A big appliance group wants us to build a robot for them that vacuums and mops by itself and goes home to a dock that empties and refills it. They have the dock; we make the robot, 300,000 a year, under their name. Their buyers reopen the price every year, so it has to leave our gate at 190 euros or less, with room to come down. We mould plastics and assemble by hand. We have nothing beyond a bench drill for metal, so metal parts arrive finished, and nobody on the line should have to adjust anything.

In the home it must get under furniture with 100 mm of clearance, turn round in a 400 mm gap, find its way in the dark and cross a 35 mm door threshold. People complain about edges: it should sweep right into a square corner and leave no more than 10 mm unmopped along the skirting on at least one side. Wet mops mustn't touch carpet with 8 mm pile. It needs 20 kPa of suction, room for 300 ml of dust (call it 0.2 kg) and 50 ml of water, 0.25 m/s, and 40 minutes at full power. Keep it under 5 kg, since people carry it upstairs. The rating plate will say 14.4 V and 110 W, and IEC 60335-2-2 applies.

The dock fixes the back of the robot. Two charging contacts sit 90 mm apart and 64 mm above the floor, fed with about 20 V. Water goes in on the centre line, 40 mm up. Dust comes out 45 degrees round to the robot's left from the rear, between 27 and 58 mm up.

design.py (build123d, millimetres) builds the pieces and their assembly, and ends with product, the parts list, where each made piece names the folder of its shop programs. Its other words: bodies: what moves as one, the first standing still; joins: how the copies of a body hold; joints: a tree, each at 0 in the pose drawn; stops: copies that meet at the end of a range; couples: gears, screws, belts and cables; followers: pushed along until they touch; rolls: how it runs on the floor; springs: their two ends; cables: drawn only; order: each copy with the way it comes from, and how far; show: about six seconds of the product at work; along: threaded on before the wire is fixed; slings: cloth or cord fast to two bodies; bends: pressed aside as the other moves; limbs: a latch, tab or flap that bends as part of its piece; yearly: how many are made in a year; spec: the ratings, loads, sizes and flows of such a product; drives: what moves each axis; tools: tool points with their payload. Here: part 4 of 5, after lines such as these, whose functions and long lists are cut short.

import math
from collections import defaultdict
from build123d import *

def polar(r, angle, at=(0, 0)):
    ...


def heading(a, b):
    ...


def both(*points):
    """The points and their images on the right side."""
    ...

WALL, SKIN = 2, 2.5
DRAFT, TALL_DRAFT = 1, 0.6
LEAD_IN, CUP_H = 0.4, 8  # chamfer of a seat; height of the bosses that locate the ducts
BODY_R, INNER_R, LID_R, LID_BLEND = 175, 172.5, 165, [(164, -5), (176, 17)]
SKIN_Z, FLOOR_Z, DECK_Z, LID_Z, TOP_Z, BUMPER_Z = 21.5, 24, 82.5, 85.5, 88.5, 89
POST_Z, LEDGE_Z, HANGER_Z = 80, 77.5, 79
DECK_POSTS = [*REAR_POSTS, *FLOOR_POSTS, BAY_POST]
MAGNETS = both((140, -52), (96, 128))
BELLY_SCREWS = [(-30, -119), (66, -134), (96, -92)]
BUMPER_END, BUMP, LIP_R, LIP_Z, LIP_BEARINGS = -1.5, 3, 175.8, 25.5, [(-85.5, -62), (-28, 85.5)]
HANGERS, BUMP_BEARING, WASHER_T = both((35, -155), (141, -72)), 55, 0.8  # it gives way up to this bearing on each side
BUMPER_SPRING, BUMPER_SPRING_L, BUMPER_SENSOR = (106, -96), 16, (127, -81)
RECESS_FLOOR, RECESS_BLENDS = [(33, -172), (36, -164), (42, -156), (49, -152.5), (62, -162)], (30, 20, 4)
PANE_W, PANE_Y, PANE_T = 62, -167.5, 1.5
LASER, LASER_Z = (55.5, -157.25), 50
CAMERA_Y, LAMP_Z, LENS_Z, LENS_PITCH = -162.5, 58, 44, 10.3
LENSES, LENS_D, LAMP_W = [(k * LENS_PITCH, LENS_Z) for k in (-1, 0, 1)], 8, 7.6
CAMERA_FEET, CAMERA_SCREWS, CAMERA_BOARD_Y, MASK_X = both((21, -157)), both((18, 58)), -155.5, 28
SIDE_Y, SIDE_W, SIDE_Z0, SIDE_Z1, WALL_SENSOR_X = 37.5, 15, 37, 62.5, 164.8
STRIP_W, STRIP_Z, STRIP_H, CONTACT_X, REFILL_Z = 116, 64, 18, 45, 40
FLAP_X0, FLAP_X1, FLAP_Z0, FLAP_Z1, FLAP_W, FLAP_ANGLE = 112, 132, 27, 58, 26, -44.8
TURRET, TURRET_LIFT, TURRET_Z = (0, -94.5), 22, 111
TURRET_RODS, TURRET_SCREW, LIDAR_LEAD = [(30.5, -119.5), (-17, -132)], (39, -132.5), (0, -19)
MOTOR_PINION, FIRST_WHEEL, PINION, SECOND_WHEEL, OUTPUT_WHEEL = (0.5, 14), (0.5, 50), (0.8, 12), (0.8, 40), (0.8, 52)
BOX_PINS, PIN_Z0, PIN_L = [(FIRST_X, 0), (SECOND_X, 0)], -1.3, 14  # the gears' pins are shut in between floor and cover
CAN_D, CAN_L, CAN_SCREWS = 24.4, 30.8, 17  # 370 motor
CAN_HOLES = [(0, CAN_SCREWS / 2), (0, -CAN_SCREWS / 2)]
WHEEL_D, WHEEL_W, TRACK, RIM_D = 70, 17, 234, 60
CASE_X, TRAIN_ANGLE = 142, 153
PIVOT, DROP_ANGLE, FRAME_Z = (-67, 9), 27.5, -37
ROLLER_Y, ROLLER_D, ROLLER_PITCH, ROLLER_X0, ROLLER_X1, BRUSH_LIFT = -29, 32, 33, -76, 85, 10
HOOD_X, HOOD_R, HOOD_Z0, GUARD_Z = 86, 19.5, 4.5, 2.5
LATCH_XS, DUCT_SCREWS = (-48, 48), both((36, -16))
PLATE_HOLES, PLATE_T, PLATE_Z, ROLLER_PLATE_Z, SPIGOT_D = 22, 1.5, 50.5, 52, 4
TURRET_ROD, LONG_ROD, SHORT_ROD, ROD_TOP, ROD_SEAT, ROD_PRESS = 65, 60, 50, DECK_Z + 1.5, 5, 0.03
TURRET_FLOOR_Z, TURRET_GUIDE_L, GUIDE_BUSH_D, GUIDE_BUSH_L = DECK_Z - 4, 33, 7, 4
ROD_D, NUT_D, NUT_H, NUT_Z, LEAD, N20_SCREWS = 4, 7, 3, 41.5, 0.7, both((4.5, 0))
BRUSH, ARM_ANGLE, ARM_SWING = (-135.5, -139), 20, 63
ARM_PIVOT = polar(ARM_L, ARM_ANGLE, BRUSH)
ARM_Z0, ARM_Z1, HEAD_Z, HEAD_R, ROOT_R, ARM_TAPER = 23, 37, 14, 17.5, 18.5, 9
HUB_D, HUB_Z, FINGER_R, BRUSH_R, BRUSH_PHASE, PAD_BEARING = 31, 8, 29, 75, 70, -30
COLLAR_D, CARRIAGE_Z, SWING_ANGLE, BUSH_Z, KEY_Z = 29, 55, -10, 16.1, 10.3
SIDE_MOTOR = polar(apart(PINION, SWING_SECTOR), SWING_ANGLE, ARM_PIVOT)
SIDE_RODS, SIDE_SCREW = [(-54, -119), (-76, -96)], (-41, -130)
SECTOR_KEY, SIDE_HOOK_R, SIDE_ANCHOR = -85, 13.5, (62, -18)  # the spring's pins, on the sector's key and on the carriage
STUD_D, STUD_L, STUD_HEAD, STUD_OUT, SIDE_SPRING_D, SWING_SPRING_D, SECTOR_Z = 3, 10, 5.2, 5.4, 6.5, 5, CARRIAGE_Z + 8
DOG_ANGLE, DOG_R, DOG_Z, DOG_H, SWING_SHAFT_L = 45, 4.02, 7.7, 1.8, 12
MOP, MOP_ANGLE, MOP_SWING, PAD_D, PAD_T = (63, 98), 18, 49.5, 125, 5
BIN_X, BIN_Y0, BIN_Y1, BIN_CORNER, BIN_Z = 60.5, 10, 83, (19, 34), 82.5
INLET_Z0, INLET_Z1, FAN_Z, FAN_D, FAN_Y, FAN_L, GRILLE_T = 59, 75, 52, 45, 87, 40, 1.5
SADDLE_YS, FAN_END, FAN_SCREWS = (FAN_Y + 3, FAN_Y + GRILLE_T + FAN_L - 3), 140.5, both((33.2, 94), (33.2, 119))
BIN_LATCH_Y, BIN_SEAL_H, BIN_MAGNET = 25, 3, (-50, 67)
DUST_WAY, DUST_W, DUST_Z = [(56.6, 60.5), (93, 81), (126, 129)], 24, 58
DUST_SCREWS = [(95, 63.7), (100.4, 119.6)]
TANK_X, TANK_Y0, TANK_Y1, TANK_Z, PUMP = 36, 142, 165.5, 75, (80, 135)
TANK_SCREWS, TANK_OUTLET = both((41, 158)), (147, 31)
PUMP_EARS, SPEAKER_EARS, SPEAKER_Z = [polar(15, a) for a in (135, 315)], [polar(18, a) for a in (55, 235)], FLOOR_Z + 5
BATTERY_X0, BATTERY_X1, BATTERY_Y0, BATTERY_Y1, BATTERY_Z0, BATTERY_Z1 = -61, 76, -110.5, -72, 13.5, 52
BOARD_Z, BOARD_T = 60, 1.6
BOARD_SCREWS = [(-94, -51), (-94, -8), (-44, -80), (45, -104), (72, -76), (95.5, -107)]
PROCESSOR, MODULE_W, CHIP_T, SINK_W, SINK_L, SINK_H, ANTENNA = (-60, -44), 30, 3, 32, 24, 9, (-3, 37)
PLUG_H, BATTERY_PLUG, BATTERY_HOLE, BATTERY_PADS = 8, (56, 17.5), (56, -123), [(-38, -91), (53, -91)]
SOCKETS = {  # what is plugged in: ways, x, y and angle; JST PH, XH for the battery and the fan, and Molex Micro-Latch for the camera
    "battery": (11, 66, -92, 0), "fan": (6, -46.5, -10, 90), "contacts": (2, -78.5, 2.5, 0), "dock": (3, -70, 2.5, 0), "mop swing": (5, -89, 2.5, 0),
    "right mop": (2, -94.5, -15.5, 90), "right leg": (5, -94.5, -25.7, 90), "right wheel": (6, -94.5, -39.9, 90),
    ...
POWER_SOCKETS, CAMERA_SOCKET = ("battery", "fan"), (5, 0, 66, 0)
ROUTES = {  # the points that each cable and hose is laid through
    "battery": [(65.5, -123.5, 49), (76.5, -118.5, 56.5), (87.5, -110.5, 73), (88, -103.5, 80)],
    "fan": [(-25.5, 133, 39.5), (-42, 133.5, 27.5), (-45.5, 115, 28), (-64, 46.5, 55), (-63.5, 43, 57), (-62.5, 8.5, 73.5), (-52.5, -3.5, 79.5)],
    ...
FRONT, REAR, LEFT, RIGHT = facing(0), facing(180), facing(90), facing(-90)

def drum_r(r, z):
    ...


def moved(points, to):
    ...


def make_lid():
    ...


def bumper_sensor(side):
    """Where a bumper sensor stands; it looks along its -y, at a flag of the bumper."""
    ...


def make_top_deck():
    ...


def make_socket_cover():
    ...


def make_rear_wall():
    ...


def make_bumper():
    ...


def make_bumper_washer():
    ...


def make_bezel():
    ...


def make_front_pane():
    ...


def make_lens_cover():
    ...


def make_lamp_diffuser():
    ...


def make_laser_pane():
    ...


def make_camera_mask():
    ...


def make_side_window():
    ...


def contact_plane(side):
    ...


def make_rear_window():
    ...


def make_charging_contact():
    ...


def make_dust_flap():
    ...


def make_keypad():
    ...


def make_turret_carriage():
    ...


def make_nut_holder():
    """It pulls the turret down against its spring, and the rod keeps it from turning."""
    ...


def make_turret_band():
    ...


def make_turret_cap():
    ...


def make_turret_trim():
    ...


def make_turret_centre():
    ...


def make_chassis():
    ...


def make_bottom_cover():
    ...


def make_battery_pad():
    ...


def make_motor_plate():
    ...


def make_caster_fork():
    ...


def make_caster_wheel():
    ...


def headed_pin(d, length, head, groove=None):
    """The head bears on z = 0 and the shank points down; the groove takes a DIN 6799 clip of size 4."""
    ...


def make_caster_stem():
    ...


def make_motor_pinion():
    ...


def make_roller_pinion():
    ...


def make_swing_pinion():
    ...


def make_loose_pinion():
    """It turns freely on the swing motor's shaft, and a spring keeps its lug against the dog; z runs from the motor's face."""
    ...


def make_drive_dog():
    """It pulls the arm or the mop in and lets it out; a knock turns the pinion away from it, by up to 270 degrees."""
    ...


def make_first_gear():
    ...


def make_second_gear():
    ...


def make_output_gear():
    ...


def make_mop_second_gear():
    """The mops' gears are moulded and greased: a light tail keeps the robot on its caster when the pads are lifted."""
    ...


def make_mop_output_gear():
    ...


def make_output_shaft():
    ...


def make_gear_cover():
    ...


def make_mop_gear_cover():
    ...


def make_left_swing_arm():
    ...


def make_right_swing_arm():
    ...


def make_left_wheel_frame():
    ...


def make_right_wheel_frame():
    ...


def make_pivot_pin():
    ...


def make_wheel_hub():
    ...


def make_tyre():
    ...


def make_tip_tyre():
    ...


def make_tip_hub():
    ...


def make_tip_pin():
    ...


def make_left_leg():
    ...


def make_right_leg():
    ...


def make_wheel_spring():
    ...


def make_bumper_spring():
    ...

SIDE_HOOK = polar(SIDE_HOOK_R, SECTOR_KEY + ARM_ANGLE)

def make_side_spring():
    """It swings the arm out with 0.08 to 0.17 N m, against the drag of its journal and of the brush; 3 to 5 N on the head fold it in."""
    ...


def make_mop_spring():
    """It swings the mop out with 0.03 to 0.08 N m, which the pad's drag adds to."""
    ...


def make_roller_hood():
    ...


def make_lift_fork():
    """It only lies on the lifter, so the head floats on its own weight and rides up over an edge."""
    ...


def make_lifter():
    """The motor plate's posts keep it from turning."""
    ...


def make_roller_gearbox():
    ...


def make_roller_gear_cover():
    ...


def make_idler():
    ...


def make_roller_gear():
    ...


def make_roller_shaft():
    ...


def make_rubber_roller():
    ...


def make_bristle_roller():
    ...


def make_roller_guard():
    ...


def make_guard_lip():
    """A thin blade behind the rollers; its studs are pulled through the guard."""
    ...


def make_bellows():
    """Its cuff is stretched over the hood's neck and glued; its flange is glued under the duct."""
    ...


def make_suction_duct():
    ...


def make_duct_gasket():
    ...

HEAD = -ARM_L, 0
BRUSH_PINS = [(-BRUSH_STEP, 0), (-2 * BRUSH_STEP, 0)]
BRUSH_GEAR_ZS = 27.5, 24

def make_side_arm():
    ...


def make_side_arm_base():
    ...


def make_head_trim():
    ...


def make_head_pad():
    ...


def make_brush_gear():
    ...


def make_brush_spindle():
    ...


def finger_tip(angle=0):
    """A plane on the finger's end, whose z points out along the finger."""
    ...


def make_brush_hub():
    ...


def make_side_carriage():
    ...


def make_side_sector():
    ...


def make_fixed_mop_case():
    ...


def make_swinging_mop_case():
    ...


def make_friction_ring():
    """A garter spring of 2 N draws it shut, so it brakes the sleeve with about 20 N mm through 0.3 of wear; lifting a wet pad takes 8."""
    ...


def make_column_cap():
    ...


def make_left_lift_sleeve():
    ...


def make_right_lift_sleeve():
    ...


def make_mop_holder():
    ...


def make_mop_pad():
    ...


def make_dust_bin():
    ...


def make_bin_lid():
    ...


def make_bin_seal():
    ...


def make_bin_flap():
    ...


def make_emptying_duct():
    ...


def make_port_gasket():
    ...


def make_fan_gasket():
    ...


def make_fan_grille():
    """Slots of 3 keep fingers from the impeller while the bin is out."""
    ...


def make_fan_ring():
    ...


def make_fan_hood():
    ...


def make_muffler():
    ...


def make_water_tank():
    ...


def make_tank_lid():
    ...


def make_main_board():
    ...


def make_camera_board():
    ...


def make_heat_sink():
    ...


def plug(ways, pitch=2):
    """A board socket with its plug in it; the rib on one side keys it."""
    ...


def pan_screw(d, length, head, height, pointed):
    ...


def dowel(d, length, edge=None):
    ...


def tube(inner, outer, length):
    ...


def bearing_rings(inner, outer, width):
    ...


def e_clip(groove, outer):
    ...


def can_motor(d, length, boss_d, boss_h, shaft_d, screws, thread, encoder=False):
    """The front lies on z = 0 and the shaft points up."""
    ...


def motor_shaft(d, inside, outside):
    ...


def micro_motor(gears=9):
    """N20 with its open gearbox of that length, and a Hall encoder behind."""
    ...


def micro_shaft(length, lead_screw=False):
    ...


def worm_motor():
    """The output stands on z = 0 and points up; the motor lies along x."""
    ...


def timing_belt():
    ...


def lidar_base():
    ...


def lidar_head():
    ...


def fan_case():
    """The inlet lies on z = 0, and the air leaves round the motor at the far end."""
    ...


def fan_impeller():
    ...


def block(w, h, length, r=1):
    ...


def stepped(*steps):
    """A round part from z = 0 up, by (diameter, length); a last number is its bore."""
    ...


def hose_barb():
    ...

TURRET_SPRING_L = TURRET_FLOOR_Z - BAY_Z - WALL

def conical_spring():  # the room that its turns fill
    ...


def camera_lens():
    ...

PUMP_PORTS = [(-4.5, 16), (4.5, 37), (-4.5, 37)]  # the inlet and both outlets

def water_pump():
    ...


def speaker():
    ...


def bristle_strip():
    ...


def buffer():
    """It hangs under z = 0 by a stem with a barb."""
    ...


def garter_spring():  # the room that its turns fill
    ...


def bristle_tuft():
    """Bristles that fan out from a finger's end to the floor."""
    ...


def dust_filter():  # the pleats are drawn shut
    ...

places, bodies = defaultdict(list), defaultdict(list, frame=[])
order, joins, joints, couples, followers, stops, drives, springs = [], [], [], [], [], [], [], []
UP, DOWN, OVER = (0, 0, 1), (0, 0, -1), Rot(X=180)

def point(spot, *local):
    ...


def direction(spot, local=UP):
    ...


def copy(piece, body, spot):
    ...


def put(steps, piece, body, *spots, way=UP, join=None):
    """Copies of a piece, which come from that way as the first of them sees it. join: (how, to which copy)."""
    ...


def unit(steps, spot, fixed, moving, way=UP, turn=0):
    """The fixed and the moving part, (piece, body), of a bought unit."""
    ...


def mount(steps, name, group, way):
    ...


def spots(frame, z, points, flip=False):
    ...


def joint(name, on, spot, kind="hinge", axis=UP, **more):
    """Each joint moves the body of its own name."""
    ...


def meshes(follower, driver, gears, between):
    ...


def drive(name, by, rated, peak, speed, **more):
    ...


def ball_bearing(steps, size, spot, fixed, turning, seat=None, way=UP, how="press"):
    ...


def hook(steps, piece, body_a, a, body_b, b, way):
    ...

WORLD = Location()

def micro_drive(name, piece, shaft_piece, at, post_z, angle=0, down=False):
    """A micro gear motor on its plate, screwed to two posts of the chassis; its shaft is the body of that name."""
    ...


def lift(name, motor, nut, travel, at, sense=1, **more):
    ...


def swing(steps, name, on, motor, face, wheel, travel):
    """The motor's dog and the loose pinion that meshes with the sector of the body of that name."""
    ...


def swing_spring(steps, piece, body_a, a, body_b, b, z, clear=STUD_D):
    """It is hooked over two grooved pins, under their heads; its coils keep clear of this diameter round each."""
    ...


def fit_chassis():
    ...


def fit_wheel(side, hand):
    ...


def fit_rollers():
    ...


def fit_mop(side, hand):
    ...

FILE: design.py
def fit_side_brush():
    arm, carriage, steps, lower = "side swing", "side lift", [], []
    at, motor_at = Pos(*ARM_PIVOT) * Rot(Z=ARM_ANGLE), Pos(*SIDE_MOTOR, CARRIAGE_Z + WALL - PLATE_T) * Rot(Z=SWING_ANGLE + 90)
    head = at * Pos(*HEAD)
    lift_motor = micro_drive("side lift screw", "Short lift motor", "Short lead screw", SIDE_SCREW, PLATE_Z, 90)
    base = put(lower, "Side arm base", arm, at)
    put(lower, "Bush", arm, head * Pos(Z=BUSH_Z), join=("press", base))
    put(lower, "Gear pin", arm, *spots(at, ARM_Z0 - 1, BRUSH_PINS), join=("press", base))
    spindle = put(lower, "Brush spindle", "side brush", head)
    second = put(lower, "Brush gear", "brush second gear", at * Pos(*BRUSH_PINS[1], BRUSH_GEAR_ZS[1]))
    first = put(lower, "Brush gear", "brush first gear", at * Pos(*BRUSH_PINS[0], BRUSH_GEAR_ZS[0]))
    put(lower, "Head pad", arm, Pos(*BRUSH) * Rot(Z=PAD_BEARING), way=(0, -1, 0), join=("glue", base))
    cover = put(steps, "Side arm", arm, at)
    put(steps, "Small bush", arm, head * Pos(Z=ARM_Z1 - WALL - 4), way=DOWN, join=("press", cover))
    put(steps, "Head trim", arm, head * Pos(Z=ARM_Z1 - 0.5), join=("glue", cover))
    motor = unit(steps, at * Pos(Z=ARM_Z1) * OVER, ("Brush motor", arm), ("Brush motor shaft", "brush rotor"), DOWN)
    put(steps, "Motor screw", arm, *spots(at, ARM_Z1 - WALL, CAN_HOLES, True))
    pinion = put(steps, "Motor pinion", "brush rotor", at * Pos(Z=ARM_Z1 - 7.3), way=DOWN, join=("press", motor[1]))
    mount(steps, "side gears", lower, DOWN)
    joins.append([base, cover, "weld"])
    plate = put(steps, "Side carriage", carriage, Pos(*ARM_PIVOT))
    wheel = put(steps, "Side sector", arm, at, join=("glue", cover))
    studs = moved([SIDE_HOOK, SIDE_ANCHOR], ARM_PIVOT)
    for stud, body, seat in zip(studs, (arm, carriage), (wheel, plate)):
        put(steps, "Spring stud", body, Pos(*stud, SECTOR_Z + STUD_OUT), join=("press", seat))
    nut = put(steps, "Short lead screw nut", carriage, Pos(*SIDE_SCREW, CARRIAGE_Z + 1.5), join=("press", plate))
    swing_motor = unit(steps, motor_at, ("Swing motor", carriage), ("Swing motor shaft", "side swing rotor"), DOWN)
    put(steps, "Micro screw", carriage, *spots(motor_at, PLATE_T, N20_SCREWS))
    joint("side swing rotor", carriage, motor_at)
    turns = swing(steps, arm, carriage, swing_motor, motor_at, wheel, (-ARM_SWING, 0))
    swing_spring(steps, "Side spring", arm, studs[0], carriage, studs[1], SECTOR_Z + 0.15 + SIDE_SPRING_D / 2, STUD_HEAD)
    mount(order, "side brush module", steps, UP)
    lift(carriage, lift_motor, nut, [0, BRUSH_LIFT], Pos(*SIDE_RODS[0], NUT_Z), after={"side swing rotor": turns[1], "side swing pinion": turns[1], arm: -ARM_SWING})
    joint(arm, carriage, at * Pos(Z=CARRIAGE_Z - 8), range=[-ARM_SWING, 0])
    stops.extend({"joint": arm, "at": end, "between": [cover, plate]} for end in (-ARM_SWING, 0))
    for name, xy in (("side brush", HEAD), ("brush second gear", BRUSH_PINS[1]), ("brush first gear", BRUSH_PINS[0]), ("brush rotor", (0, 0))):
        joint(name, arm, at * Pos(*xy, ARM_Z0 + 6))
    meshes("brush second gear", "side brush", (MOTOR_PINION, FIRST_WHEEL), [second, spindle])
    meshes("brush first gear", "brush second gear", (MOTOR_PINION, FIRST_WHEEL), [first, second])
    meshes("brush rotor", "brush first gear", (MOTOR_PINION, FIRST_WHEEL), [pinion, first])
    drive("side brush", motor, 0.05, 0.13, 1200)  # 1.5 mN m and 9000 rpm through 45.6 : 1; the peak is at the bridge's 0.33 A
    return head


def fit_turret():
    """A spring holds the turret up against the nut's holder, so a hand can push it in without loading the screw."""
    body, steps, nutted, at, floor = "turret", [], [], Pos(*TURRET), TURRET_FLOOR_Z
    guide = Pos(*TURRET_RODS[0], DECK_Z - NUT_H)
    motor = micro_drive("turret lift screw", "Long lift motor", "Long lead screw", TURRET_SCREW, PLATE_Z)
    carriage = put(steps, "Turret carriage", body, at)
    put(steps, "Guide bush", body, guide * Pos(Z=-GUIDE_BUSH_L), join=("press", carriage))
    put(steps, "Guide bush", body, guide * Pos(Z=-TURRET_GUIDE_L), way=DOWN, join=("press", carriage))
    lidar = unit(steps, at * Pos(Z=floor + WALL), ("Lidar", body), ("Lidar head", "lidar"))
    put(steps, "Leg motor screw", body, *spots(at, floor, both((15, 0)), True))
    window = put(steps, "Turret band", body, at, join=("weld", carriage))
    cap = put(steps, "Turret cap", body, at, join=("weld", window))
    put(steps, "Turret trim", body, at * Pos(Z=TURRET_Z - 0.5), join=("glue", cap))
    put(steps, "Turret centre", body, at * Pos(Z=TURRET_Z - 0.5), join=("glue", cap))
    hook(order, "Turret spring", "frame", (*TURRET, floor - TURRET_SPRING_L), body, (*TURRET, floor), UP)
    mount(order, "turret", steps, UP)
    holder = put(nutted, "Nut holder", "turret lift", at)
    nut = put(nutted, "Long lead screw nut", "turret lift", Pos(*TURRET_SCREW, DECK_Z - NUT_H), join=("press", holder))
    mount(order, "turret nut", nutted, UP)
    lift("turret lift", motor, nut, [-TURRET_LIFT, 0], Pos(*TURRET_SCREW, DECK_Z - NUT_H / 2))
    joint(body, "frame", guide * Pos(Z=-TURRET_GUIDE_L / 2), "slide", range=[-TURRET_LIFT, 0])
    stops.extend({"joint": body, "at": end, "between": [carriage, other]} for end, other in ((-TURRET_LIFT, "Chassis-1"), (0, holder)))
    followers.append({"joint": body, "between": [carriage, holder], "toward": 1})
    joint("lidar", body, at * Pos(Z=floor + 8))
    drive("lidar", lidar, 0.002, 0.005, 2160)


def fit_air_and_water():
    steps, hooded, ducted, filled, at = [], [], [], [], Plane((0, FAN_Y, FAN_Z), x_dir=(1, 0, 0), z_dir=(0, 1, 0)).location
    fan = unit(steps, at * Pos(Z=GRILLE_T), ("Fan", "frame"), ("Fan impeller", "fan"))
    put(steps, "Fan grille", "frame", at, way=DOWN)  # shut in by the front ring
    rings = [put(steps, "Fan ring", "frame", ring, way=DOWN) for ring in (at, at * Pos(Z=GRILLE_T + FAN_L) * OVER)]
    put(steps, "Fan gasket", "frame", at * Pos(Z=-1.5) * OVER, join=("glue", rings[0]))
    mount(order, "fan", steps, UP)
    hood = put(hooded, "Fan hood", "frame", WORLD)
    put(hooded, "Muffler", "frame", Plane((0, drum_r(FAN_END - WALL + 0.03, FAN_Z), FAN_Z), x_dir=(1, 0, 0), z_dir=(0, -1, -math.tan(math.radians(TALL_DRAFT)))).location, way=(0, -1, 0.02), join=("glue", hood))
    mount(order, "fan hood", hooded, UP)
    duct, out = put(ducted, "Emptying duct", "frame", WORLD), heading(*DUST_WAY[1::-1])
    mouth = Plane((*DUST_WAY[0], FLOOR_Z), x_dir=(*polar(1, out + 90), 0), z_dir=(*polar(1, out), math.tan(math.radians(TALL_DRAFT))))
    put(ducted, "Port gasket", "frame", mouth.location, join=("glue", duct))
    mount(order, "emptying duct", ducted, UP)
    put(order, "Screw", "frame", *spots(WORLD, FLOOR_Z + CUP_H + WALL, FAN_SCREWS + DUST_SCREWS))
    tank = put(filled, "Water tank", "frame", WORLD)
    lid = put(filled, "Tank lid", "frame", WORLD, join=("weld", tank))
    put(filled, "Vent membrane", "frame", Pos(0, TANK_Y0 + 8, TANK_Z + 1.6), join=("glue", lid))
    put(filled, "Hose barb", "frame", LEFT.location * Pos(*TANK_OUTLET, TANK_X - 2.9), join=("glue", tank))
    put(filled, "Refill valve", "frame", REAR.location * Pos(0, REFILL_Z, TANK_Y1 - 3.5), join=("glue", tank))
    mount(order, "tank", filled, UP)
    put(order, "Screw", "frame", *spots(WORLD, TANK_Z, TANK_SCREWS))
    put(order, "Pump", "frame", Pos(*PUMP, FLOOR_Z))
    put(order, "Screw", "frame", *spots(Pos(*PUMP), FLOOR_Z + CUP_H + WALL, PUMP_EARS))
    joint("fan", "frame", at * Pos(Z=25))
    drive("fan", fan, 0.008, 0.012, 540000)


def fit_boards():
    steps, top = [], Pos(Z=BOARD_Z + BOARD_T)
    board = put(steps, "Main board", "frame", Pos(Z=BOARD_Z))
    for name, (ways, x, y, angle) in SOCKETS.items():
        put(steps, f"{name.title()} plug" if name in (*POWER_SOCKETS, "camera") else f"Plug {ways} way", "frame", top * Pos(x, y) * Rot(Z=angle), join=("solder", board))
    chip = put(steps, "Processor", "frame", top * Pos(*PROCESSOR), join=("solder", board))
    put(steps, "Heat sink", "frame", top * Pos(*PROCESSOR, CHIP_T) * Rot(X=90) * Pos(Z=-SINK_L / 2), way=(0, 1, 0), join=("glue", chip))
    mount(order, "main board", steps, UP)
    put(order, "Small screw", "frame", *spots(WORLD, BOARD_Z + BOARD_T, BOARD_SCREWS))
    inside = Plane((-CASE_X - FRAME_Z + SKIN, ANTENNA[0], WHEEL_D / 2 + ANTENNA[1]), x_dir=(0, 1, 0), z_dir=(1, 0, 0))
    put(order, "Antenna", "frame", inside.location, way=(0, 1, 0), join=("glue", "Right wheel frame-1"))
    steps, face = [], FRONT.offset(-CAMERA_BOARD_Y).location
    board = put(steps, "Camera board", "frame", face * Pos(Z=-BOARD_T))
    put(steps, "Camera", "frame", *spots(face, 0, LENSES), join=("solder", board))
    put(steps, "Lamp", "frame", face * Pos(0, LAMP_Z), join=("solder", board))
    put(steps, f"Plug {CAMERA_SOCKET[0]} way", "frame", face * Pos(*CAMERA_SOCKET[1:3], -BOARD_T) * OVER, join=("solder", board))
    put(steps, "Camera mask", "frame", WORLD, way=(0, -1, 0))
    put(steps, "Small screw", "frame", *spots(face, -BOARD_T, CAMERA_SCREWS, True))
    mount(order, "camera", steps, UP)
    put(order, "Screw", "frame", *spots(WORLD, SKIN_Z, CAMERA_FEET, True))


def fit_skin():
    rear, strip, top, front, bezelled = [], [], [], [], []
    wall = put(rear, "Rear wall", "frame", WORLD)
    window = put(strip, "Rear window", "frame", WORLD)
    for side in (1, -1):
        put(strip, "Charging contact", "frame", contact_plane(side).location, join=("glue", window))
    put(strip, "Infrared receiver", "frame", REAR.location * Pos(0, STRIP_Z, INNER_R - 2.5) * OVER, join=("glue", window))
    mount(rear, "rear window", strip, (0, -1, 0))
    joins.append([window, wall, "glue"])
    put(rear, "Dust flap", "frame", Rot(Z=FLAP_ANGLE), way=(0, -1, 0), join=("glue", wall))  # by its tab
    mount(order, "rear wall", rear, UP)

    bezel = put(bezelled, "Bezel", "bumper", WORLD)
    pane, behind = put(bezelled, "Front pane", "bumper", WORLD, way=(0, -1, 0), join=("glue", bezel)), FRONT.offset(-PANE_Y).location
    put(bezelled, "Lens cover", "bumper", *spots(behind, 0, LENSES), join=("glue", pane))
    put(bezelled, "Lamp diffuser", "bumper", behind * Pos(0, LAMP_Z), join=("glue", pane))
    for side in (1, -1):
        normal = polar(1, heading(*RECESS_FLOOR[-2:]) - 90)
        seat = Plane((side * LASER[0], LASER[1], LASER_Z), x_dir=(-normal[1], side * normal[0], 0), z_dir=(side * normal[0], normal[1], 0)).location
        put(bezelled, "Laser pane", "bumper", seat, way=direction(seat.inverse(), (0, -1, 0)), join=("glue", bezel))
    put(bezelled, "Line laser", "bumper", *spots(FRONT.location, 144, both((LASER[0], LASER_Z))), way=DOWN, join=("glue", bezel))
    bumper = put(front, "Bumper", "bumper", WORLD)
    mount(front, "bezel", bezelled, (0, 1, 0))
    joins.append([bezel, bumper, "glue"])
    window = put(front, "Side window", "bumper", WORLD, way=(1, 0, 0), join=("glue", bumper))
    put(front, "Infrared receiver", "bumper", RIGHT.location * Pos(SIDE_Y, LASER_Z, WALL_SENSOR_X) * Rot(Z=90) * OVER, join=("glue", window))

    deck = put(top, "Top deck", "frame", WORLD)
    put(top, "Magnet", "frame", *spots(WORLD, DECK_Z - 2.1, MAGNETS), join=("glue", deck))
    put(top, "Infrared sensor", "frame", *(bumper_sensor(side) * Pos(Z=LID_Z - 6.1) for side in (1, -1)), join=("press", deck))
    put(top, "Keypad", "frame", WORLD, way=DOWN, join=("glue", deck))  # between the keys
    mount(top, "bumper", front, DOWN)
    washers = [copy("Bumper washer", "frame", spot) for spot in spots(WORLD, HANGER_Z - 0.2, HANGERS, True)]
    top.append({"put": washers, "path": [[0, 0, -5], [0, 12, 0], [0, 0, -100]]})  # from behind the bezel
    put(top, "Small screw", "frame", *spots(WORLD, HANGER_Z - 0.2 - WASHER_T, HANGERS, True))
    for x, y in both(BUMPER_SPRING):
        hook(top, "Bumper spring", "bumper", (x, y - 1.92, POST_Z - 3), "frame", (x, y - 2.08 - BUMPER_SPRING_L, POST_Z - 3), DOWN)
    put(order, "Duct gasket", "frame", REAR.offset(BIN_Y0 - 2.85).location, way=(0, 1, 0.02), join=("glue", "Suction duct-1"))
    mount(order, "top", top, UP)
    put(order, "Screw", "frame", *spots(WORLD, DECK_Z - 0.1, DECK_POSTS + DUCT_SCREWS))
    put(order, "Socket cover", "frame", WORLD, join=("press", deck))  # once the five leads of the top are plugged in through the hatch
    joint("bumper", "frame", Pos(0, HANGERS[0][1], POST_Z + 1), "slide", (0, 1, 0), range=[0, BUMP])
    stops.extend({"joint": "bumper", "at": end, "between": [bumper, deck]} for end in (0, BUMP))

def fit_underside(roller_axes, brush_at, mops):
    steps = []
    pack = put(steps, "Battery", "frame", Pos((BATTERY_X0 + BATTERY_X1) / 2, (BATTERY_Y0 + BATTERY_Y1) / 2, BATTERY_Z0))
    put(steps, "Battery plug", "frame", FRONT.location * Pos(*BATTERY_PLUG, -BATTERY_Y0), join=("solder", pack))  # on the pack's own board; it is reached from below
    mount(order, "battery", steps, DOWN)
    put(order, "Bottom cover", "frame", WORLD, way=DOWN)
    put(order, "Screw", "frame", *spots(WORLD, SKIN_Z - WALL, BELLY_SCREWS, True))
    for end, piece, at in zip(("rear", "front"), ("Rubber roller", "Bristle roller"), roller_axes):
        body, steps = f"{end} roller", []
        shaft = put(steps, "Roller shaft", body, at)
        sleeve = put(steps, piece, body, at, way=DOWN, join=("overmould", shaft))
        for turn in (0, 180) if end == "front" else ():
            put(steps, "Bristle strip", body, at * Rot(Z=turn), way=DOWN, join=("overmould", sleeve))
        joins.append([ball_bearing(steps, "MR106", at * Pos(Z=-HOOD_X), "roller head", body, way=DOWN), shaft, "press"])
        order.extend([{"group": body, "steps": steps}, {"put": [f"@{body}"], "path": [[-5.4, 0, 0], [0, 0, -60]]}])
    steps = []
    guard = put(steps, "Roller guard", "roller head", Pos(Y=ROLLER_Y))
    put(steps, "Guard lip", "roller head", Pos(Y=ROLLER_Y), way=DOWN, join=("snap", guard))
    mount(order, "guard", steps, DOWN)
    joins.append([guard, "Roller hood-1", "snap"])
    steps = []
    hub = put(steps, "Brush hub", "side brush", Pos(*BRUSH) * Rot(Z=BRUSH_PHASE))
    for k in range(3):
        put(steps, "Bristle tuft", "side brush", Pos(*BRUSH) * Rot(Z=BRUSH_PHASE + 120 * k), way=finger_tip().z_dir, join=("overmould", hub))
    mount(order, "side brush", steps, DOWN)
    put(order, "Washer", "side brush", brush_at * Pos(Z=KEY_Z) * OVER)
    put(order, "Screw", "side brush", brush_at * Pos(Z=KEY_Z - 0.8) * OVER)
    for k, (at, body) in enumerate(mops):
        steps = []
        holder = put(steps, "Mop holder", body, at)
        keeper = put(steps, "Magnet", body, at * Pos(Z=PAD_T + 1), join=("glue", holder))
        put(steps, "Mop pad", body, at, way=DOWN, join=("glue", holder))
        mount(order, f"{body} pad", steps, DOWN)
        joins.append([keeper, f"Magnet-{k + 1}", "magnet"])


def fit_bin_and_lid():
    steps, sealed, lidded = [], [], []
    box = put(steps, "Dust bin", "bin", WORLD)
    put(steps, "Magnet", "bin", FRONT.location * Pos(*BIN_MAGNET, -BIN_Y0 - 2.2), join=("glue", box))
    put(steps, "Filter", "bin", WORLD)
    cover = put(sealed, "Bin lid", "bin", WORLD)
    put(sealed, "Bin seal", "bin", Pos(Z=BIN_Z - BIN_SEAL_H), way=DOWN, join=("glue", cover))
    mount(steps, "bin lid", sealed, UP)
    joins.append([cover, box, "snap"])
    corner, z = ((BIN_X, BIN_Y1 - BIN_CORNER[1]), (BIN_X - BIN_CORNER[0], BIN_Y1)), (FLAP_Z0 + DUST_Z - 2.5) / 2
    lean, out = math.tan(math.radians(TALL_DRAFT)), heading(*corner) - 90
    seat = Plane((*polar(-1 - lean * (BIN_Z - z), out, polar(12.3, out + 90, corner[0])), z), x_dir=(*polar(1, out + 90), 0), z_dir=(*polar(1, out), -lean))
    put(steps, "Bin flap", "bin", seat.location, join=("glue", box))  # along its top edge; the fan draws it shut, the dock draws it open
    mount(order, "bin", steps, UP)
    lid = put(lidded, "Lid", "lid", WORLD)
    put(lidded, "Magnet", "lid", *spots(WORLD, DECK_Z, MAGNETS), way=DOWN, join=("glue", lid))
    mount(order, "lid", lidded, UP)
    joint("lid", "frame", Pos(Z=LID_Z), "slide", range=[0, 90], loose=True)
    joint("bin", "frame", Pos(0, (BIN_Y0 + BIN_Y1) / 2, FLOOR_Z), "slide", range=[0, 65], loose=True, after={"lid": 90})


fit_chassis()
roller_axes = fit_rollers()
for side, hand in (("left", 1), ("right", -1)):
    fit_wheel(side, hand)
fit_air_and_water()
mops = [fit_mop("left", 1), fit_mop("right", -1)]
brush_at = fit_side_brush()
fit_turret()
fit_boards()
fit_skin()
fit_underside(roller_axes, brush_at, mops)
fit_bin_and_lid()


# Cables and hoses


def lead(piece, k, at, way):
    """Where a lead leaves that copy, and which way it points."""
    spot, body = places[piece][k - 1], next(body for body, names in bodies.items() if f"{piece}-{k}" in names)
    return [body, point(spot, *at), direction(spot, way)]


def socket(name, along=0):
    if name in SOCKETS:
        spot = Pos(*SOCKETS[name][1:3], BOARD_Z + BOARD_T)
    else:
        spot = FRONT.offset(-CAMERA_BOARD_Y - BOARD_T).location * Pos(*CAMERA_SOCKET[1:3]) * OVER
    return ["frame", point(spot, along, 0, PLUG_H), direction(spot)]


def micro_lead(piece, k, side, rise=0.6):
    return lead(piece, k, (0, 5 * side, -23 - 3 * (piece == "Swing motor")), (0, 0.8 * side, rise))


X, Y = (1, 0, 0), (0, 1, 0)
RED, BLACK, BLUE = "#b02018 rubber", "black rubber", "#2850a0 rubber"
POWER_WIRE, MOTOR_WIRE, SMALL_MOTOR_WIRE, SENSOR_WIRE = (1.8, RED, BLACK), (1.2, RED, BLACK), (1, RED, BLACK), (0.7, RED, BLACK, BLUE)
HOSE = 3, "#d8dcdc rubber"
# Tape and ties hold the leads along their routes and beside their solder joints; they aren't drawn
# Between a moving body and the frame a lead hangs free in a bow, which is longer than that span in any pose
# A lead has a core for each way of its plug; two or three of them are drawn, and hoses without their bore
leads = {
    "battery": (POWER_WIRE, lead("Battery plug", 2, (0, 0, PLUG_H), UP)),
    "fan": (POWER_WIRE, lead("Fan", 1, (0, 0, FAN_L - 1), (-0.75, 0, 0.65))),
    "roller": (MOTOR_WIRE, lead("Roller motor", 1, (9.85, 1, -39.3), Y)),
    "side brush": (MOTOR_WIRE, lead("Brush motor", 1, (8.2, 0, -21.3), DOWN)),
    "mop swing": (SMALL_MOTOR_WIRE, micro_lead("Swing motor", 1, -1, 2.5)),
    "side swing": (SMALL_MOTOR_WIRE, micro_lead("Swing motor", 2, -1)),
    "roller lift": (SMALL_MOTOR_WIRE, micro_lead("Long lift motor", 1, 1, 0)),
    "side lift": (SMALL_MOTOR_WIRE, micro_lead("Short lift motor", 1, -1)),
    "turret lift": (SMALL_MOTOR_WIRE, micro_lead("Long lift motor", 2, -1)),
    "pump": (SMALL_MOTOR_WIRE, lead("Pump", 1, (0, -10.5, 8), (0, -1, 0))),
    "lidar": (SENSOR_WIRE, lead("Lidar", 1, (*LIDAR_LEAD, 0), DOWN)),
    "camera": (SENSOR_WIRE, socket("main")),
    "speaker": (SMALL_MOTOR_WIRE, lead("Speaker", 1, (0, -11, 2.5), UP)),
    "carpet": (SENSOR_WIRE, lead("Carpet sensor", 1, (0, 0, 10), UP)),
    "dock": (SENSOR_WIRE, lead("Infrared receiver", 1, (5.5, 0, 1.5), X)),
    "wall": (SENSOR_WIRE, lead("Infrared receiver", 2, (5.5, 0, 1.5), X)),
}
for k, (side, hand) in enumerate((("left", 1), ("right", -1)), 1):
    exit_at, slit = hand * (150 - TRAIN_ANGLE), (*polar(1, hand * 18), -0.4)
    leads |= {
        f"{side} wheel": ((*MOTOR_WIRE, BLUE), lead("Wheel motor", k, (*polar(CAN_D / 2, exit_at), 2 - CAN_L), (*polar(0.7, exit_at - hand * 25), -0.7))),
        f"{side} leg": (SMALL_MOTOR_WIRE, lead("Leg motor", k, (-10.5, 0, -7.5), (-1, 0, 0))),
        f"{side} mop": (MOTOR_WIRE, lead("Mop motor", k, (4 - CAN_D / 2, 0, -CAN_L - 2.8), slit)),
        f"{side} front cliff": (SENSOR_WIRE, lead("Infrared sensor", k, (0, 3, 5.5), Y)),
        f"{side} cliff": (SENSOR_WIRE, lead("Infrared sensor", k + 2, (-3 * hand, -2, 6), (0, -0.8, 0.6))),
        f"{side} drop": (SENSOR_WIRE, lead("Infrared sensor", k + 4, (0, 3 * hand, 4.5), (0, hand, 0))),
        f"{side} bumper": (SENSOR_WIRE, lead("Infrared sensor", k + 6, (0, 3, 1.4), Y)),
        f"{side} laser": (SMALL_MOTOR_WIRE, lead("Line laser", k, (0, 0, 0), (0, 0.9, -0.4))),
    }
harness = {name: (wire, start, socket(name)) for name, (wire, start) in leads.items()}
inlet_port, *outlet_ports = (lead("Pump", 1, (-15, -y, z), (-1, 0, 0)) for y, z in PUMP_PORTS)
harness["antenna"] = (0.8, BLACK), lead("Antenna", 1, (-13, 2, 0.3), (-0.6, 0, 0.8)), lead("Processor", 1, (-12, 13.8, CHIP_T), (-0.8, 0.2, 0.6))
harness["tank hose"] = HOSE, lead("Hose barb", 3, (0, 0, 8), UP), inlet_port
for k, (side, hand) in enumerate((("left", 1), ("right", -1)), 1):
    harness[f"{side} contact"] = (1.6, (RED, BLACK)[k - 1]), ["frame", point(contact_plane(hand).location), [0, -1, 0]], socket("contacts", hand)
    harness[f"{side} hose"] = HOSE, outlet_ports[k - 1], lead("Hose barb", k, (0, 0, 8), UP)


def cores(name):
    """Side by side from the device through the points of its route into its socket; a point is fast to the frame unless it names a body."""
    (d, *finishes), (first, start, way), (last, end, out) = harness[name]
    path = [Vector(start), *(Vector(p[:3]) for p in ROUTES[name]), Vector(end)]
    ways = [Vector(way), *(((b - a) / (b - a).length ** 2 + (c - b) / (c - b).length ** 2).normalized() for a, b, c in zip(path, path[1:], path[2:])), -Vector(out)]
    holders = [first, *(p[3] if p[3:] else "frame" for p in ROUTES[name]), last]
    sides = [Vector(*polar(1, SOCKETS[name][3])) if name in SOCKETS else Vector(0, 0, 1)]
    for before, after in zip(ways[-2::-1], ways[:0:-1]):  # the pair doesn't twist
        sides.insert(0, sides[0] - (before + after) * (sides[0].dot(before) / (1 + before.dot(after))))
    return [
        {"d": d, "finish": finish, "through": [[body, [round(v, 2) for v in at + side * d * (k - (len(finishes) - 1) / 2)], [round(v, 3) for v in to]] for body, at, side, to in zip(holders, path, sides, ways)]}
        for k, finish in enumerate(finishes)
    ]


def copies(piece, shape):
    return [place * shape for place in places[piece]]


if __name__ == "__main__":
    assembly = Compound(
        children=[
            *copies("Lid", make_lid()),  # Lid
            *copies("Top deck", make_top_deck()),  # Top deck
            *copies("Socket cover", make_socket_cover()),  # Socket cover
            *copies("Rear wall", make_rear_wall()),  # Rear wall
            *copies("Bumper", make_bumper()),  # Bumper
            *copies("Bumper washer", make_bumper_washer()),  # Bumper washer
            *copies("Bezel", make_bezel()),  # Bezel
            *copies("Front pane", make_front_pane()),  # Front pane
            *copies("Lens cover", make_lens_cover()),  # Lens cover
            *copies("Lamp diffuser", make_lamp_diffuser()),  # Lamp diffuser
            *copies("Laser pane", make_laser_pane()),  # Laser pane
            *copies("Camera mask", make_camera_mask()),  # Camera mask
            *copies("Side window", make_side_window()),  # Side window
            *copies("Rear window", make_rear_window()),  # Rear window
            *copies("Charging contact", make_charging_contact()),  # Charging contact
            *copies("Dust flap", make_dust_flap()),  # Dust flap
            *copies("Keypad", make_keypad()),  # Keypad
            *copies("Turret carriage", make_turret_carriage()),  # Turret carriage
            *copies("Nut holder", make_nut_holder()),  # Nut holder
            *copies("Turret band", make_turret_band()),  # Turret band
            *copies("Turret cap", make_turret_cap()),  # Turret cap
            *copies("Turret trim", make_turret_trim()),  # Turret trim
            *copies("Turret centre", make_turret_centre()),  # Turret centre
            *copies("Chassis", make_chassis()),  # Chassis
            *copies("Bottom cover", make_bottom_cover()),  # Bottom cover
            *copies("Battery pad", make_battery_pad()),  # Battery pad
            *copies("Motor plate", make_motor_plate()),  # Motor plate
            *copies("Caster fork", make_caster_fork()),  # Caster fork
            *copies("Caster wheel", make_caster_wheel()),  # Caster wheel
            *copies("Caster stem", make_caster_stem()),  # Caster stem
            *copies("Motor pinion", make_motor_pinion()),  # Motor pinion
            *copies("Roller pinion", make_roller_pinion()),  # Roller pinion
            *copies("Swing pinion", make_swing_pinion()),  # Swing pinion
            *copies("Loose pinion", make_loose_pinion()),  # Loose pinion
            *copies("Drive dog", make_drive_dog()),  # Drive dog
            *copies("First gear", make_first_gear()),  # First gear
            *copies("Second gear", make_second_gear()),  # Second gear
            *copies("Output gear", make_output_gear()),  # Output gear
            *copies("Mop second gear", make_mop_second_gear()),  # Mop second gear
            *copies("Mop output gear", make_mop_output_gear()),  # Mop output gear
            *copies("Output shaft", make_output_shaft()),  # Output shaft
            *copies("Gear cover", make_gear_cover()),  # Gear cover
            *copies("Mop gear cover", make_mop_gear_cover()),  # Mop gear cover
            *copies("Left swing arm", make_left_swing_arm()),  # Left swing arm
            *copies("Right swing arm", make_right_swing_arm()),  # Right swing arm
            *copies("Left wheel frame", make_left_wheel_frame()),  # Left wheel frame
            *copies("Right wheel frame", make_right_wheel_frame()),  # Right wheel frame
            *copies("Pivot pin", make_pivot_pin()),  # Pivot pin
            *copies("Wheel hub", make_wheel_hub()),  # Wheel hub
            *copies("Tyre", make_tyre()),  # Tyre
            *copies("Tip tyre", make_tip_tyre()),  # Tip tyre
            *copies("Tip hub", make_tip_hub()),  # Tip hub
            *copies("Tip pin", make_tip_pin()),  # Tip pin
            *copies("Left leg", make_left_leg()),  # Left leg
            *copies("Right leg", make_right_leg()),  # Right leg
            *copies("Wheel spring", make_wheel_spring()),  # Wheel spring
            *copies("Bumper spring", make_bumper_spring()),  # Bumper spring
            *copies("Side spring", make_side_spring()),  # Side spring
            *copies("Mop spring", make_mop_spring()),  # Mop spring
            *copies("Roller hood", make_roller_hood()),  # Roller hood
            *copies("Lift fork", make_lift_fork()),  # Lift fork
            *copies("Lifter", make_lifter()),  # Lifter
            *copies("Roller gearbox", make_roller_gearbox()),  # Roller gearbox
            *copies("Roller gear cover", make_roller_gear_cover()),  # Roller gear cover
            *copies("Idler", make_idler()),  # Idler
            *copies("Roller gear", make_roller_gear()),  # Roller gear
            *copies("Roller shaft", make_roller_shaft()),  # Roller shaft
            *copies("Rubber roller", make_rubber_roller()),  # Rubber roller
            *copies("Bristle roller", make_bristle_roller()),  # Bristle roller
            *copies("Roller guard", make_roller_guard()),  # Roller guard
            *copies("Guard lip", make_guard_lip()),  # Guard lip
            *copies("Bellows", make_bellows()),  # Bellows
            *copies("Suction duct", make_suction_duct()),  # Suction duct
            *copies("Duct gasket", make_duct_gasket()),  # Duct gasket
            *copies("Side arm", make_side_arm()),  # Side arm
            *copies("Side arm base", make_side_arm_base()),  # Side arm base
            *copies("Head trim", make_head_trim()),  # Head trim
            *copies("Head pad", make_head_pad()),  # Head pad
            *copies("Brush gear", make_brush_gear()),  # Brush gear
            *copies("Brush spindle", make_brush_spindle()),  # Brush spindle
            *copies("Brush hub", make_brush_hub()),  # Brush hub
            *copies("Side carriage", make_side_carriage()),  # Side carriage
            *copies("Side sector", make_side_sector()),  # Side sector
            *copies("Fixed mop case", make_fixed_mop_case()),  # Fixed mop case
            *copies("Swinging mop case", make_swinging_mop_case()),  # Swinging mop case
            *copies("Friction ring", make_friction_ring()),  # Friction ring
            *copies("Column cap", make_column_cap()),  # Column cap
            *copies("Left lift sleeve", make_left_lift_sleeve()),  # Left lift sleeve
            *copies("Right lift sleeve", make_right_lift_sleeve()),  # Right lift sleeve
            *copies("Mop holder", make_mop_holder()),  # Mop holder
            *copies("Mop pad", make_mop_pad()),  # Mop pad
            *copies("Dust bin", make_dust_bin()),  # Dust bin
            *copies("Bin lid", make_bin_lid()),  # Bin lid
            *copies("Bin seal", make_bin_seal()),  # Bin seal
            *copies("Port gasket", make_port_gasket()),  # Port gasket
            *copies("Fan gasket", make_fan_gasket()),  # Fan gasket
            *copies("Fan grille", make_fan_grille()),  # Fan grille
            *copies("Bin flap", make_bin_flap()),  # Bin flap
            *copies("Emptying duct", make_emptying_duct()),  # Emptying duct
            *copies("Fan ring", make_fan_ring()),  # Fan ring
            *copies("Fan hood", make_fan_hood()),  # Fan hood
            *copies("Muffler", make_muffler()),  # Muffler
            *copies("Water tank", make_water_tank()),  # Water tank
            *copies("Tank lid", make_tank_lid()),  # Tank lid
            *copies("Heat sink", make_heat_sink()),  # Heat sink
            *copies("Main board", make_main_board()),  # Main board
            *copies("Camera board", make_camera_board()),  # Camera board
            *copies("Screw", pan_screw(2.9, 9.5, 5.5, 2.4, True)),  # Screw
            *copies("Small screw", pan_screw(2.2, 6.5, 4.2, 1.8, True)),  # Small screw
            *copies("Motor screw", pan_screw(3, 5, 5.6, 2.4, False)),  # Motor screw
            *copies("Roller motor screw", pan_screw(2.5, 5, 5, 2.1, False)),  # Roller motor screw
            *copies("Leg motor screw", pan_screw(2, 5, 4, 1.6, False)),  # Leg motor screw
            *copies("Micro screw", pan_screw(1.6, 3, 3.2, 1.3, False)),  # Micro screw
            *copies("Washer", tube(3.2, 9, 0.8)),  # Washer
            *copies("Gear pin", dowel(2, PIN_L)),  # Gear pin
            *copies("Cross pin", dowel(2, 10)),  # Cross pin
            *copies("Mop pin", dowel(2, 10)),  # Mop pin
            *copies("Wheel pin", dowel(2, 12)),  # Wheel pin
            *copies("Caster axle", dowel(3, 20)),  # Caster axle
            *copies("Long guide rod", dowel(ROD_D, LONG_ROD)),  # Long guide rod
            *copies("Short guide rod", dowel(ROD_D, SHORT_ROD)),  # Short guide rod
            *copies("Turret rod", dowel(ROD_D, TURRET_ROD)),  # Turret rod
            *copies("Spring stud", headed_pin(STUD_D, STUD_L, STUD_HEAD)),  # Spring stud
            *copies("Small clip", e_clip(4, 9)),  # Small clip
            *copies("Large clip", e_clip(5, 11)),  # Large clip
            *copies("Magnet", dowel(6, 2, 0.2)),  # Magnet
            *copies("Bearing MR106 inner ring", bearing_rings(6, 10, 3)[0]),  # Bearing MR106 inner ring
            *copies("Bearing MR106 outer ring", bearing_rings(6, 10, 3)[1]),  # Bearing MR106 outer ring
            *copies("Bearing 686 inner ring", bearing_rings(6, 13, 5)[0]),  # Bearing 686 inner ring
            *copies("Bearing 686 outer ring", bearing_rings(6, 13, 5)[1]),  # Bearing 686 outer ring
            *copies("Bearing 6700 inner ring", bearing_rings(10, 15, 4)[0]),  # Bearing 6700 inner ring
            *copies("Bearing 6700 outer ring", bearing_rings(10, 15, 4)[1]),  # Bearing 6700 outer ring
            *copies("Bush", tube(8.02, 12, 8)),  # Bush
            *copies("Small bush", tube(3.02, 6, 4)),  # Small bush
            *copies("Pinion bush", tube(3.04, 5, 6)),  # Pinion bush
            *copies("Guide bush", tube(ROD_D + 0.05, GUIDE_BUSH_D, GUIDE_BUSH_L)),  # Guide bush
            *copies("Turret spring", conical_spring()),  # Turret spring
            *copies("Garter spring", garter_spring()),  # Garter spring
            *copies("Buffer", buffer()),  # Buffer
            *copies("Belt", timing_belt()),  # Belt
            *copies("Wheel motor", can_motor(CAN_D, CAN_L, 6.4, 1.7, 2, CAN_SCREWS, 3, encoder=True)),  # Wheel motor
            *copies("Wheel motor shaft", motor_shaft(2, CAN_L - 2.1, 8)),  # Wheel motor shaft
            *copies("Mop motor", can_motor(CAN_D, CAN_L, 6.4, 1.7, 2, CAN_SCREWS, 3)),  # Mop motor
            *copies("Mop motor shaft", motor_shaft(2, CAN_L - 2.1, 8)),  # Mop motor shaft
            *copies("Brush motor", can_motor(CAN_D, 18.3, 6.4, 1.7, 2, CAN_SCREWS, 3)),  # Brush motor
            *copies("Brush motor shaft", motor_shaft(2, 16.2, 7.5)),  # Brush motor shaft
            *copies("Roller motor", can_motor(27.7, 37.8, 10, 2, 2.3, 16, 2.5)),  # Roller motor
            *copies("Roller motor shaft", motor_shaft(2.3, 35.7, 12)),  # Roller motor shaft
            *copies("Swing motor", micro_motor(12)),  # Swing motor
            *copies("Swing motor shaft", micro_shaft(SWING_SHAFT_L)),  # Swing motor shaft
            *copies("Leg motor", worm_motor()),  # Leg motor
            *copies("Leg motor shaft", micro_shaft(8.9)),  # Leg motor shaft
            *copies("Short lift motor", micro_motor()),  # Short lift motor
            *copies("Short lead screw", micro_shaft(20, lead_screw=True)),  # Short lead screw
            *copies("Short lead screw nut", tube(4.06, NUT_D, NUT_H)),  # Short lead screw nut
            *copies("Long lift motor", micro_motor()),  # Long lift motor
            *copies("Long lead screw", micro_shaft(31.7, lead_screw=True)),  # Long lead screw
            *copies("Long lead screw nut", tube(4.06, NUT_D, NUT_H)),  # Long lead screw nut
            *copies("Lidar", lidar_base()),  # Lidar
            *copies("Lidar head", lidar_head()),  # Lidar head
            *copies("Fan", fan_case()),  # Fan
            *copies("Fan impeller", fan_impeller()),  # Fan impeller
            *copies("Pump", water_pump()),  # Pump
            *copies("Refill valve", stepped((8, 3.2), (12, 6.5), 3)),  # Refill valve
            *copies("Hose barb", hose_barb()),  # Hose barb
            *copies("Vent membrane", stepped((8, 0.2))),  # Vent membrane
            *copies("Filter", dust_filter()),  # Filter
            *copies("Bristle tuft", bristle_tuft()),  # Bristle tuft
            *copies("Bristle strip", bristle_strip()),  # Bristle strip
            *copies("Battery", block(BATTERY_X1 - BATTERY_X0, BATTERY_Y1 - BATTERY_Y0, BATTERY_Z1 - BATTERY_Z0, 2)),  # Battery
            *copies("Infrared sensor", block(10, 6, 6)),  # Infrared sensor
            *copies("Infrared receiver", block(11, 5.5, 3)),  # Infrared receiver
            *copies("Carpet sensor", stepped((14, 4.5), (16, 1), (14, 4.5))),  # Carpet sensor
            *copies("Speaker", speaker()),  # Speaker
            *copies("Line laser", stepped((6, 8))),  # Line laser
            *copies("Camera", camera_lens()),  # Camera
            *copies("Plug 2 way", plug(2)),  # Plug 2 way
            *copies("Plug 3 way", plug(3)),  # Plug 3 way
            *copies("Plug 4 way", plug(4)),  # Plug 4 way
            *copies("Plug 5 way", plug(5)),  # Plug 5 way
            *copies("Plug 6 way", plug(6)),  # Plug 6 way
            *copies("Battery plug", plug(11, 2.5)),  # Battery plug
            *copies("Fan plug", plug(6, 2.5)),  # Fan plug
            *copies("Camera plug", plug(5)),  # Camera plug
            *copies("Processor", block(MODULE_W, MODULE_W, CHIP_T, 0.3)),  # Processor
            *copies("Antenna", block(30, 8, 0.3)),  # Antenna
            *copies("Lamp", block(LAMP_W, LAMP_W, 6.6, 0.9)),  # Lamp
        ]
    )


def made(piece, material, finish, **more):
    return piece, {"folder": piece.lower().replace(" ", "_"), "material": material, "finish": finish, **more}


def bought(piece, name, finish=None, material=None, grams=None, **more):
    return piece, {"bought": name, **({"finish": finish, "material": material, "grams": grams} if finish else {}), **more}


def tapped(d, pitch, depth, points):
    return [{"male": False, "d": d, "pitch": pitch, "from": [x, y, 0], "to": [x, y, depth]} for x, y in points]


pieces = [
    made("Lid", "PC-ABS", "white plastic"),
    made("Top deck", "PC-ABS", "white plastic"),
    made("Socket cover", "rubber EPDM", "white rubber"),
    made("Rear wall", "PC-ABS", "white plastic"),
    made("Bumper", "PC-ABS", "white plastic"),
    made("Bumper washer", "galvanised steel DX51D", "zinc steel"),
    made("Bezel", "ABS", "black plastic"),
    made("Front pane", "PC", "#0c0c10 plastic"),
    made("Lens cover", "PC", "#3c404c plastic"),
    made("Lamp diffuser", "PC", "#fff0b0 plastic"),
    made("Laser pane", "PC", "#181820 plastic"),
    made("Camera mask", "ABS", "black plastic"),
    made("Side window", "PC", "black plastic"),
    made("Rear window", "PC", "black plastic"),
    made("Charging contact", "brass C260", "nickel"),
    made("Dust flap", "rubber EPDM", "white rubber"),
    made("Keypad", "rubber EPDM", "light grey rubber"),
    made("Turret carriage", "PC", "black plastic"),
    made("Nut holder", "acetal (POM)", "black plastic"),
    made("Turret band", "PC", "#101014 plastic"),
    made("Turret cap", "PC", "white plastic"),
    made("Turret trim", "aluminium 5052-H32", "aluminium"),
    made("Turret centre", "aluminium 5052-H32", "aluminium"),
    made("Chassis", "PC-ABS V0", "black plastic"),
    made("Bottom cover", "PC-ABS V0", "black plastic"),
    made("Battery pad", "foam", "black foam"),
    made("Motor plate", "galvanised steel DX51D", "zinc steel"),
    made("Caster fork", "PA6", "black plastic"),
    made("Caster wheel", "PA6", "black plastic"),
    made("Caster stem", "cold-heading steel C10C", "zinc steel"),
    made("Motor pinion", "acetal (POM)", "#e8e4d8 plastic"),
    made("Roller pinion", "acetal (POM)", "#e8e4d8 plastic"),
    made("Swing pinion", "sintered steel", "steel"),
    made("Loose pinion", "sintered steel", "steel"),
    made("Drive dog", "sintered steel", "steel"),
    made("First gear", "acetal (POM)", "#e8e4d8 plastic"),
    made("Second gear", "sintered bronze", "bronze"),
    made("Output gear", "sintered steel", "steel"),
    made("Mop second gear", "PA6", "#e8e4d8 plastic"),
    made("Mop output gear", "acetal (POM)", "#e8e4d8 plastic"),
    made("Output shaft", "cold-heading steel C10C", "zinc steel"),
    made("Gear cover", "PA6-GF30", "dark grey plastic"),
    made("Mop gear cover", "PA6-GF30", "dark grey plastic"),
    made("Left swing arm", "PA6-GF30", "dark grey plastic"),
    made("Right swing arm", "PA6-GF30", "dark grey plastic"),
    made("Left wheel frame", "PA6-GF30", "black plastic"),
    made("Right wheel frame", "PA6-GF30", "black plastic"),
    made("Pivot pin", "cold-heading steel C10C", "zinc steel"),
    made("Wheel hub", "acetal (POM)", "dark grey plastic"),
    made("Tyre", "TPU", "black rubber"),
    made("Tip tyre", "TPU", "black rubber"),
    made("Tip hub", "acetal (POM)", "dark grey plastic"),
    made("Tip pin", "cold-heading steel C10C", "zinc steel"),
    made("Left leg", "sintered steel", "blackened steel"),
    made("Right leg", "sintered steel", "blackened steel"),
    made("Wheel spring", "spring steel", "steel"),
    made("Bumper spring", "spring steel", "steel"),
    made("Side spring", "spring steel", "steel"),
    made("Mop spring", "stainless steel 304", "steel"),
    made("Roller hood", "ABS", "black plastic"),
    made("Lift fork", "galvanised steel DX51D", "zinc steel"),
    made("Lifter", "acetal (POM)", "black plastic"),
    made("Roller gearbox", "ABS", "black plastic"),
    made("Roller gear cover", "PA6-GF30", "dark grey plastic"),
    made("Idler", "acetal (POM)", "#e8e4d8 plastic"),
    made("Roller gear", "acetal (POM)", "#e8e4d8 plastic"),
    made("Roller shaft", "cold-heading steel C10C", "zinc steel"),
    made("Rubber roller", "rubber EPDM", "#404448 rubber"),
    made("Bristle roller", "rubber EPDM", "#404448 rubber"),
    made("Roller guard", "ABS", "dark grey plastic"),
    made("Guard lip", "rubber EPDM", "black rubber"),
    made("Bellows", "rubber EPDM", "black rubber"),
    made("Suction duct", "ABS", "black plastic"),
    made("Duct gasket", "foam", "black foam"),
    made("Side arm", "ABS", "white plastic"),
    made("Side arm base", "ABS", "white plastic"),
    made("Head trim", "aluminium 5052-H32", "aluminium"),
    made("Head pad", "rubber EPDM", "light grey rubber"),
    made("Brush gear", "acetal (POM)", "#e8e4d8 plastic"),
    made("Brush spindle", "acetal (POM)", "#e8e4d8 plastic"),
    made("Brush hub", "rubber EPDM", "black rubber"),
    made("Side carriage", "PA6", "black plastic"),
    made("Side sector", "PA6", "black plastic"),
    made("Fixed mop case", "PA6-GF30", "dark grey plastic"),
    made("Swinging mop case", "PA6-GF30", "dark grey plastic"),
    made("Friction ring", "acetal (POM)", "black plastic"),
    made("Column cap", "PA6-GF30", "dark grey plastic"),
    made("Left lift sleeve", "PA6", "#e8e4d8 plastic"),
    made("Right lift sleeve", "PA6", "#e8e4d8 plastic"),
    made("Mop holder", "ABS", "black plastic"),
    made("Mop pad", "felt", "light grey felt"),
    made("Dust bin", "PC", "clear"),
    made("Bin lid", "PC", "clear"),
    made("Bin seal", "foam", "black foam"),
    made("Port gasket", "foam", "black foam"),
    made("Fan gasket", "foam", "black foam"),
    made("Fan grille", "ABS", "black plastic"),
    made("Bin flap", "rubber EPDM", "black rubber"),
    made("Emptying duct", "ABS", "dark grey plastic"),
    made("Fan ring", "rubber EPDM", "grey rubber"),
    made("Fan hood", "ABS", "black plastic"),
    made("Muffler", "foam", "black foam"),
    made("Water tank", "ABS", "#d8dcdc plastic"),
    made("Tank lid", "ABS", "#d8dcdc plastic"),
    made("Heat sink", "aluminium 6063-T6", "black anodised aluminium"),
    made("Main board", "FR4", "green"),
    made("Camera board", "FR4", "green"),
    bought("Screw", "TAPPING 2.9x9.5"),
    bought("Small screw", "TAPPING 2.2x6.5"),
    bought("Motor screw", "ISO7045 M3x5"),
    bought("Roller motor screw", "ISO7045 M2.5x5"),
    bought("Leg motor screw", "ISO7045 M2x5"),
    bought("Micro screw", "ISO7045 M1.6x3"),
    bought("Washer", "large washer ISO 7093, 3.2 x 9 x 0.8", "zinc steel", "steel", 0.35),
    bought("Gear pin", "ISO2338 2x14"),
    bought("Cross pin", "ISO2338 2x10"),
    bought("Mop pin", "coiled spring pin ISO 8750, 2 x 10, stainless", "steel", "stainless steel", 0.16),
    bought("Wheel pin", "ISO2338 2x12"),
    bought("Caster axle", "knurled pin 3 x 20, straight knurl 3.2 x 3 at one end", "steel", "steel", 1.1),
    bought("Long guide rod", "ISO2338 4x60"),
    bought("Short guide rod", "ISO2338 4x50"),
    bought("Turret rod", "ISO2338 4x65"),
    bought("Spring stud", "grooved pin with round head ISO 8746, 3 x 10", "zinc steel", "steel", 0.7),
    bought("Small clip", "DIN6799 4"),
    bought("Large clip", "DIN6799 5"),
    bought("Magnet", "MAGNET 6x2"),
    bought("Bearing MR106 inner ring", "ball bearing MR106-ZZ, 6 x 10 x 3", "steel", "steel", 0.3),
    bought("Bearing MR106 outer ring", "ball bearing MR106-ZZ, 6 x 10 x 3", "steel", "steel", 0.5),
    bought("Bearing 686 inner ring", "ball bearing 686-ZZ, 6 x 13 x 5", "steel", "steel", 0.9),
    bought("Bearing 686 outer ring", "ball bearing 686-ZZ, 6 x 13 x 5", "steel", "steel", 1.8),
    bought("Bearing 6700 inner ring", "ball bearing 6700-ZZ, 10 x 15 x 4", "steel", "steel", 0.7),
    bought("Bearing 6700 outer ring", "ball bearing 6700-ZZ, 10 x 15 x 4", "steel", "steel", 1.2),
    bought("Bush", "sintered bronze bush 8 x 12 x 8", "bronze", "bronze", 3.3),
    bought("Small bush", "sintered bronze bush 3 x 6 x 4", "bronze", "bronze", 0.56),
    bought("Pinion bush", "sintered bronze bush 3 x 5 x 6, oil-filled", "bronze", "bronze", 0.5),
    bought("Guide bush", "sintered bronze bush 4 x 7 x 4, oil-filled", "bronze", "bronze", 0.7),
    bought("Turret spring", "conical compression spring, wire 0.7, 25 to 10 across, 50 long, 0.08 N/mm, nests flat", "steel", "spring steel", 1.2),
    bought("Garter spring", "stainless garter spring, 2 thick, 12 inside when free, 2 N at 14.6", "steel", "stainless steel", 0.3),
    bought("Buffer", "push-in rubber buffer 11 x 5.5 for a hole of 4, 70 Shore A", "black rubber", "rubber", 0.6),
    bought("Belt", "toothed belt GT2, 154 x 6, endless", "black rubber", "rubber", 1.5),
    bought("Wheel motor", "brushed DC motor 370, 12 V 5 W, 4500 rpm, knurled shaft, with Hall encoder", "zinc steel", "steel", 56, threads=tapped(3, 0.5, -3, CAN_HOLES)),

    bought("Wheel motor shaft", "brushed DC motor 370, 12 V 5 W, 4500 rpm, knurled shaft, with Hall encoder", "steel", "steel", 1),
    bought("Mop motor", "brushed DC motor 370, 12 V 7 W, 9500 rpm, knurled shaft", "zinc steel", "steel", 52, threads=tapped(3, 0.5, -3, CAN_HOLES)),
    bought("Mop motor shaft", "brushed DC motor 370, 12 V 7 W, 9500 rpm, knurled shaft", "steel", "steel", 1),
    bought("Brush motor", "brushed DC motor 320, 12 V 1.5 W, 9000 rpm, knurled shaft", "zinc steel", "steel", 28, threads=tapped(3, 0.5, -3, CAN_HOLES)),
    bought("Brush motor shaft", "brushed DC motor 320, 12 V 1.5 W, 9000 rpm, knurled shaft", "steel", "steel", 0.6),
    bought("Roller motor", "brushed DC motor 385, 12 V 12 W, 9500 rpm, knurled shaft", "zinc steel", "steel", 75, threads=tapped(2.5, 0.45, -3, [(0, 8), (0, -8)])),
    bought("Roller motor shaft", "brushed DC motor 385, 12 V 12 W, 9500 rpm, knurled shaft", "steel", "steel", 1.4),
    bought("Swing motor", "N20 gear motor 12 V 1 W, 1000 : 1, 30 rpm, 0.15 N m, with Hall encoder", "zinc steel", "steel", 11, threads=tapped(1.6, 0.35, -1.5, N20_SCREWS)),
    bought("Swing motor shaft", "N20 gear motor 12 V 1 W, 1000 : 1, 30 rpm, 0.15 N m, with Hall encoder", "steel", "steel", 1.5),
    bought("Leg motor", "worm gear motor 12 V 3 W, 30 rpm, 0.25 N m, self-locking, with Hall encoder", "zinc steel", "steel", 36, threads=tapped(2, 0.4, -4, both((8.5, 0)))),
    bought("Leg motor shaft", "worm gear motor 12 V 3 W, 30 rpm, 0.25 N m, self-locking, with Hall encoder", "steel", "steel", 1.5),
    bought("Short lift motor", "lead screw gear motor N20, 12 V, 1000 rpm, M4 x 20 with knurled nut and Hall encoder", "zinc steel", "steel", 10, threads=tapped(1.6, 0.35, -1.5, N20_SCREWS)),
    bought("Short lead screw", "lead screw gear motor N20, 12 V, 1000 rpm, M4 x 20 with knurled nut and Hall encoder", "steel", "steel", 2.5),
    bought("Short lead screw nut", "lead screw gear motor N20, 12 V, 1000 rpm, M4 x 20 with knurled nut and Hall encoder", "brass", "brass", 0.6),
    bought("Long lift motor", "lead screw gear motor N20, 12 V, 1000 rpm, M4 x 31 with knurled nut and Hall encoder", "zinc steel", "steel", 10, threads=tapped(1.6, 0.35, -1.5, N20_SCREWS)),
    bought("Long lead screw", "lead screw gear motor N20, 12 V, 1000 rpm, M4 x 31 with knurled nut and Hall encoder", "steel", "steel", 3.5),
    bought("Long lead screw nut", "lead screw gear motor N20, 12 V, 1000 rpm, M4 x 31 with knurled nut and Hall encoder", "brass", "brass", 0.6),
    bought("Lidar", "time-of-flight lidar with brushless motor, 5 V 1.5 W, 360 degrees", "black plastic", "ABS", 26, threads=tapped(2, 0.4, 4, both((15, 0)))),
    bought("Lidar head", "time-of-flight lidar with brushless motor, 5 V 1.5 W, 360 degrees", "black plastic", "ABS", 18),
    bought("Fan", "brushless suction fan motor 14.4 V 75 W, 90000 rpm, 20 kPa, with driver", "dark grey plastic", "PA6-GF30", 140),
    bought("Fan impeller", "brushless suction fan motor 14.4 V 75 W, 90000 rpm, 20 kPa, with driver", "aluminium", "aluminium", 22),
    bought("Pump", "diaphragm water pump with two outlets, 12 V 1.5 W", "dark grey plastic", "ABS", 38),
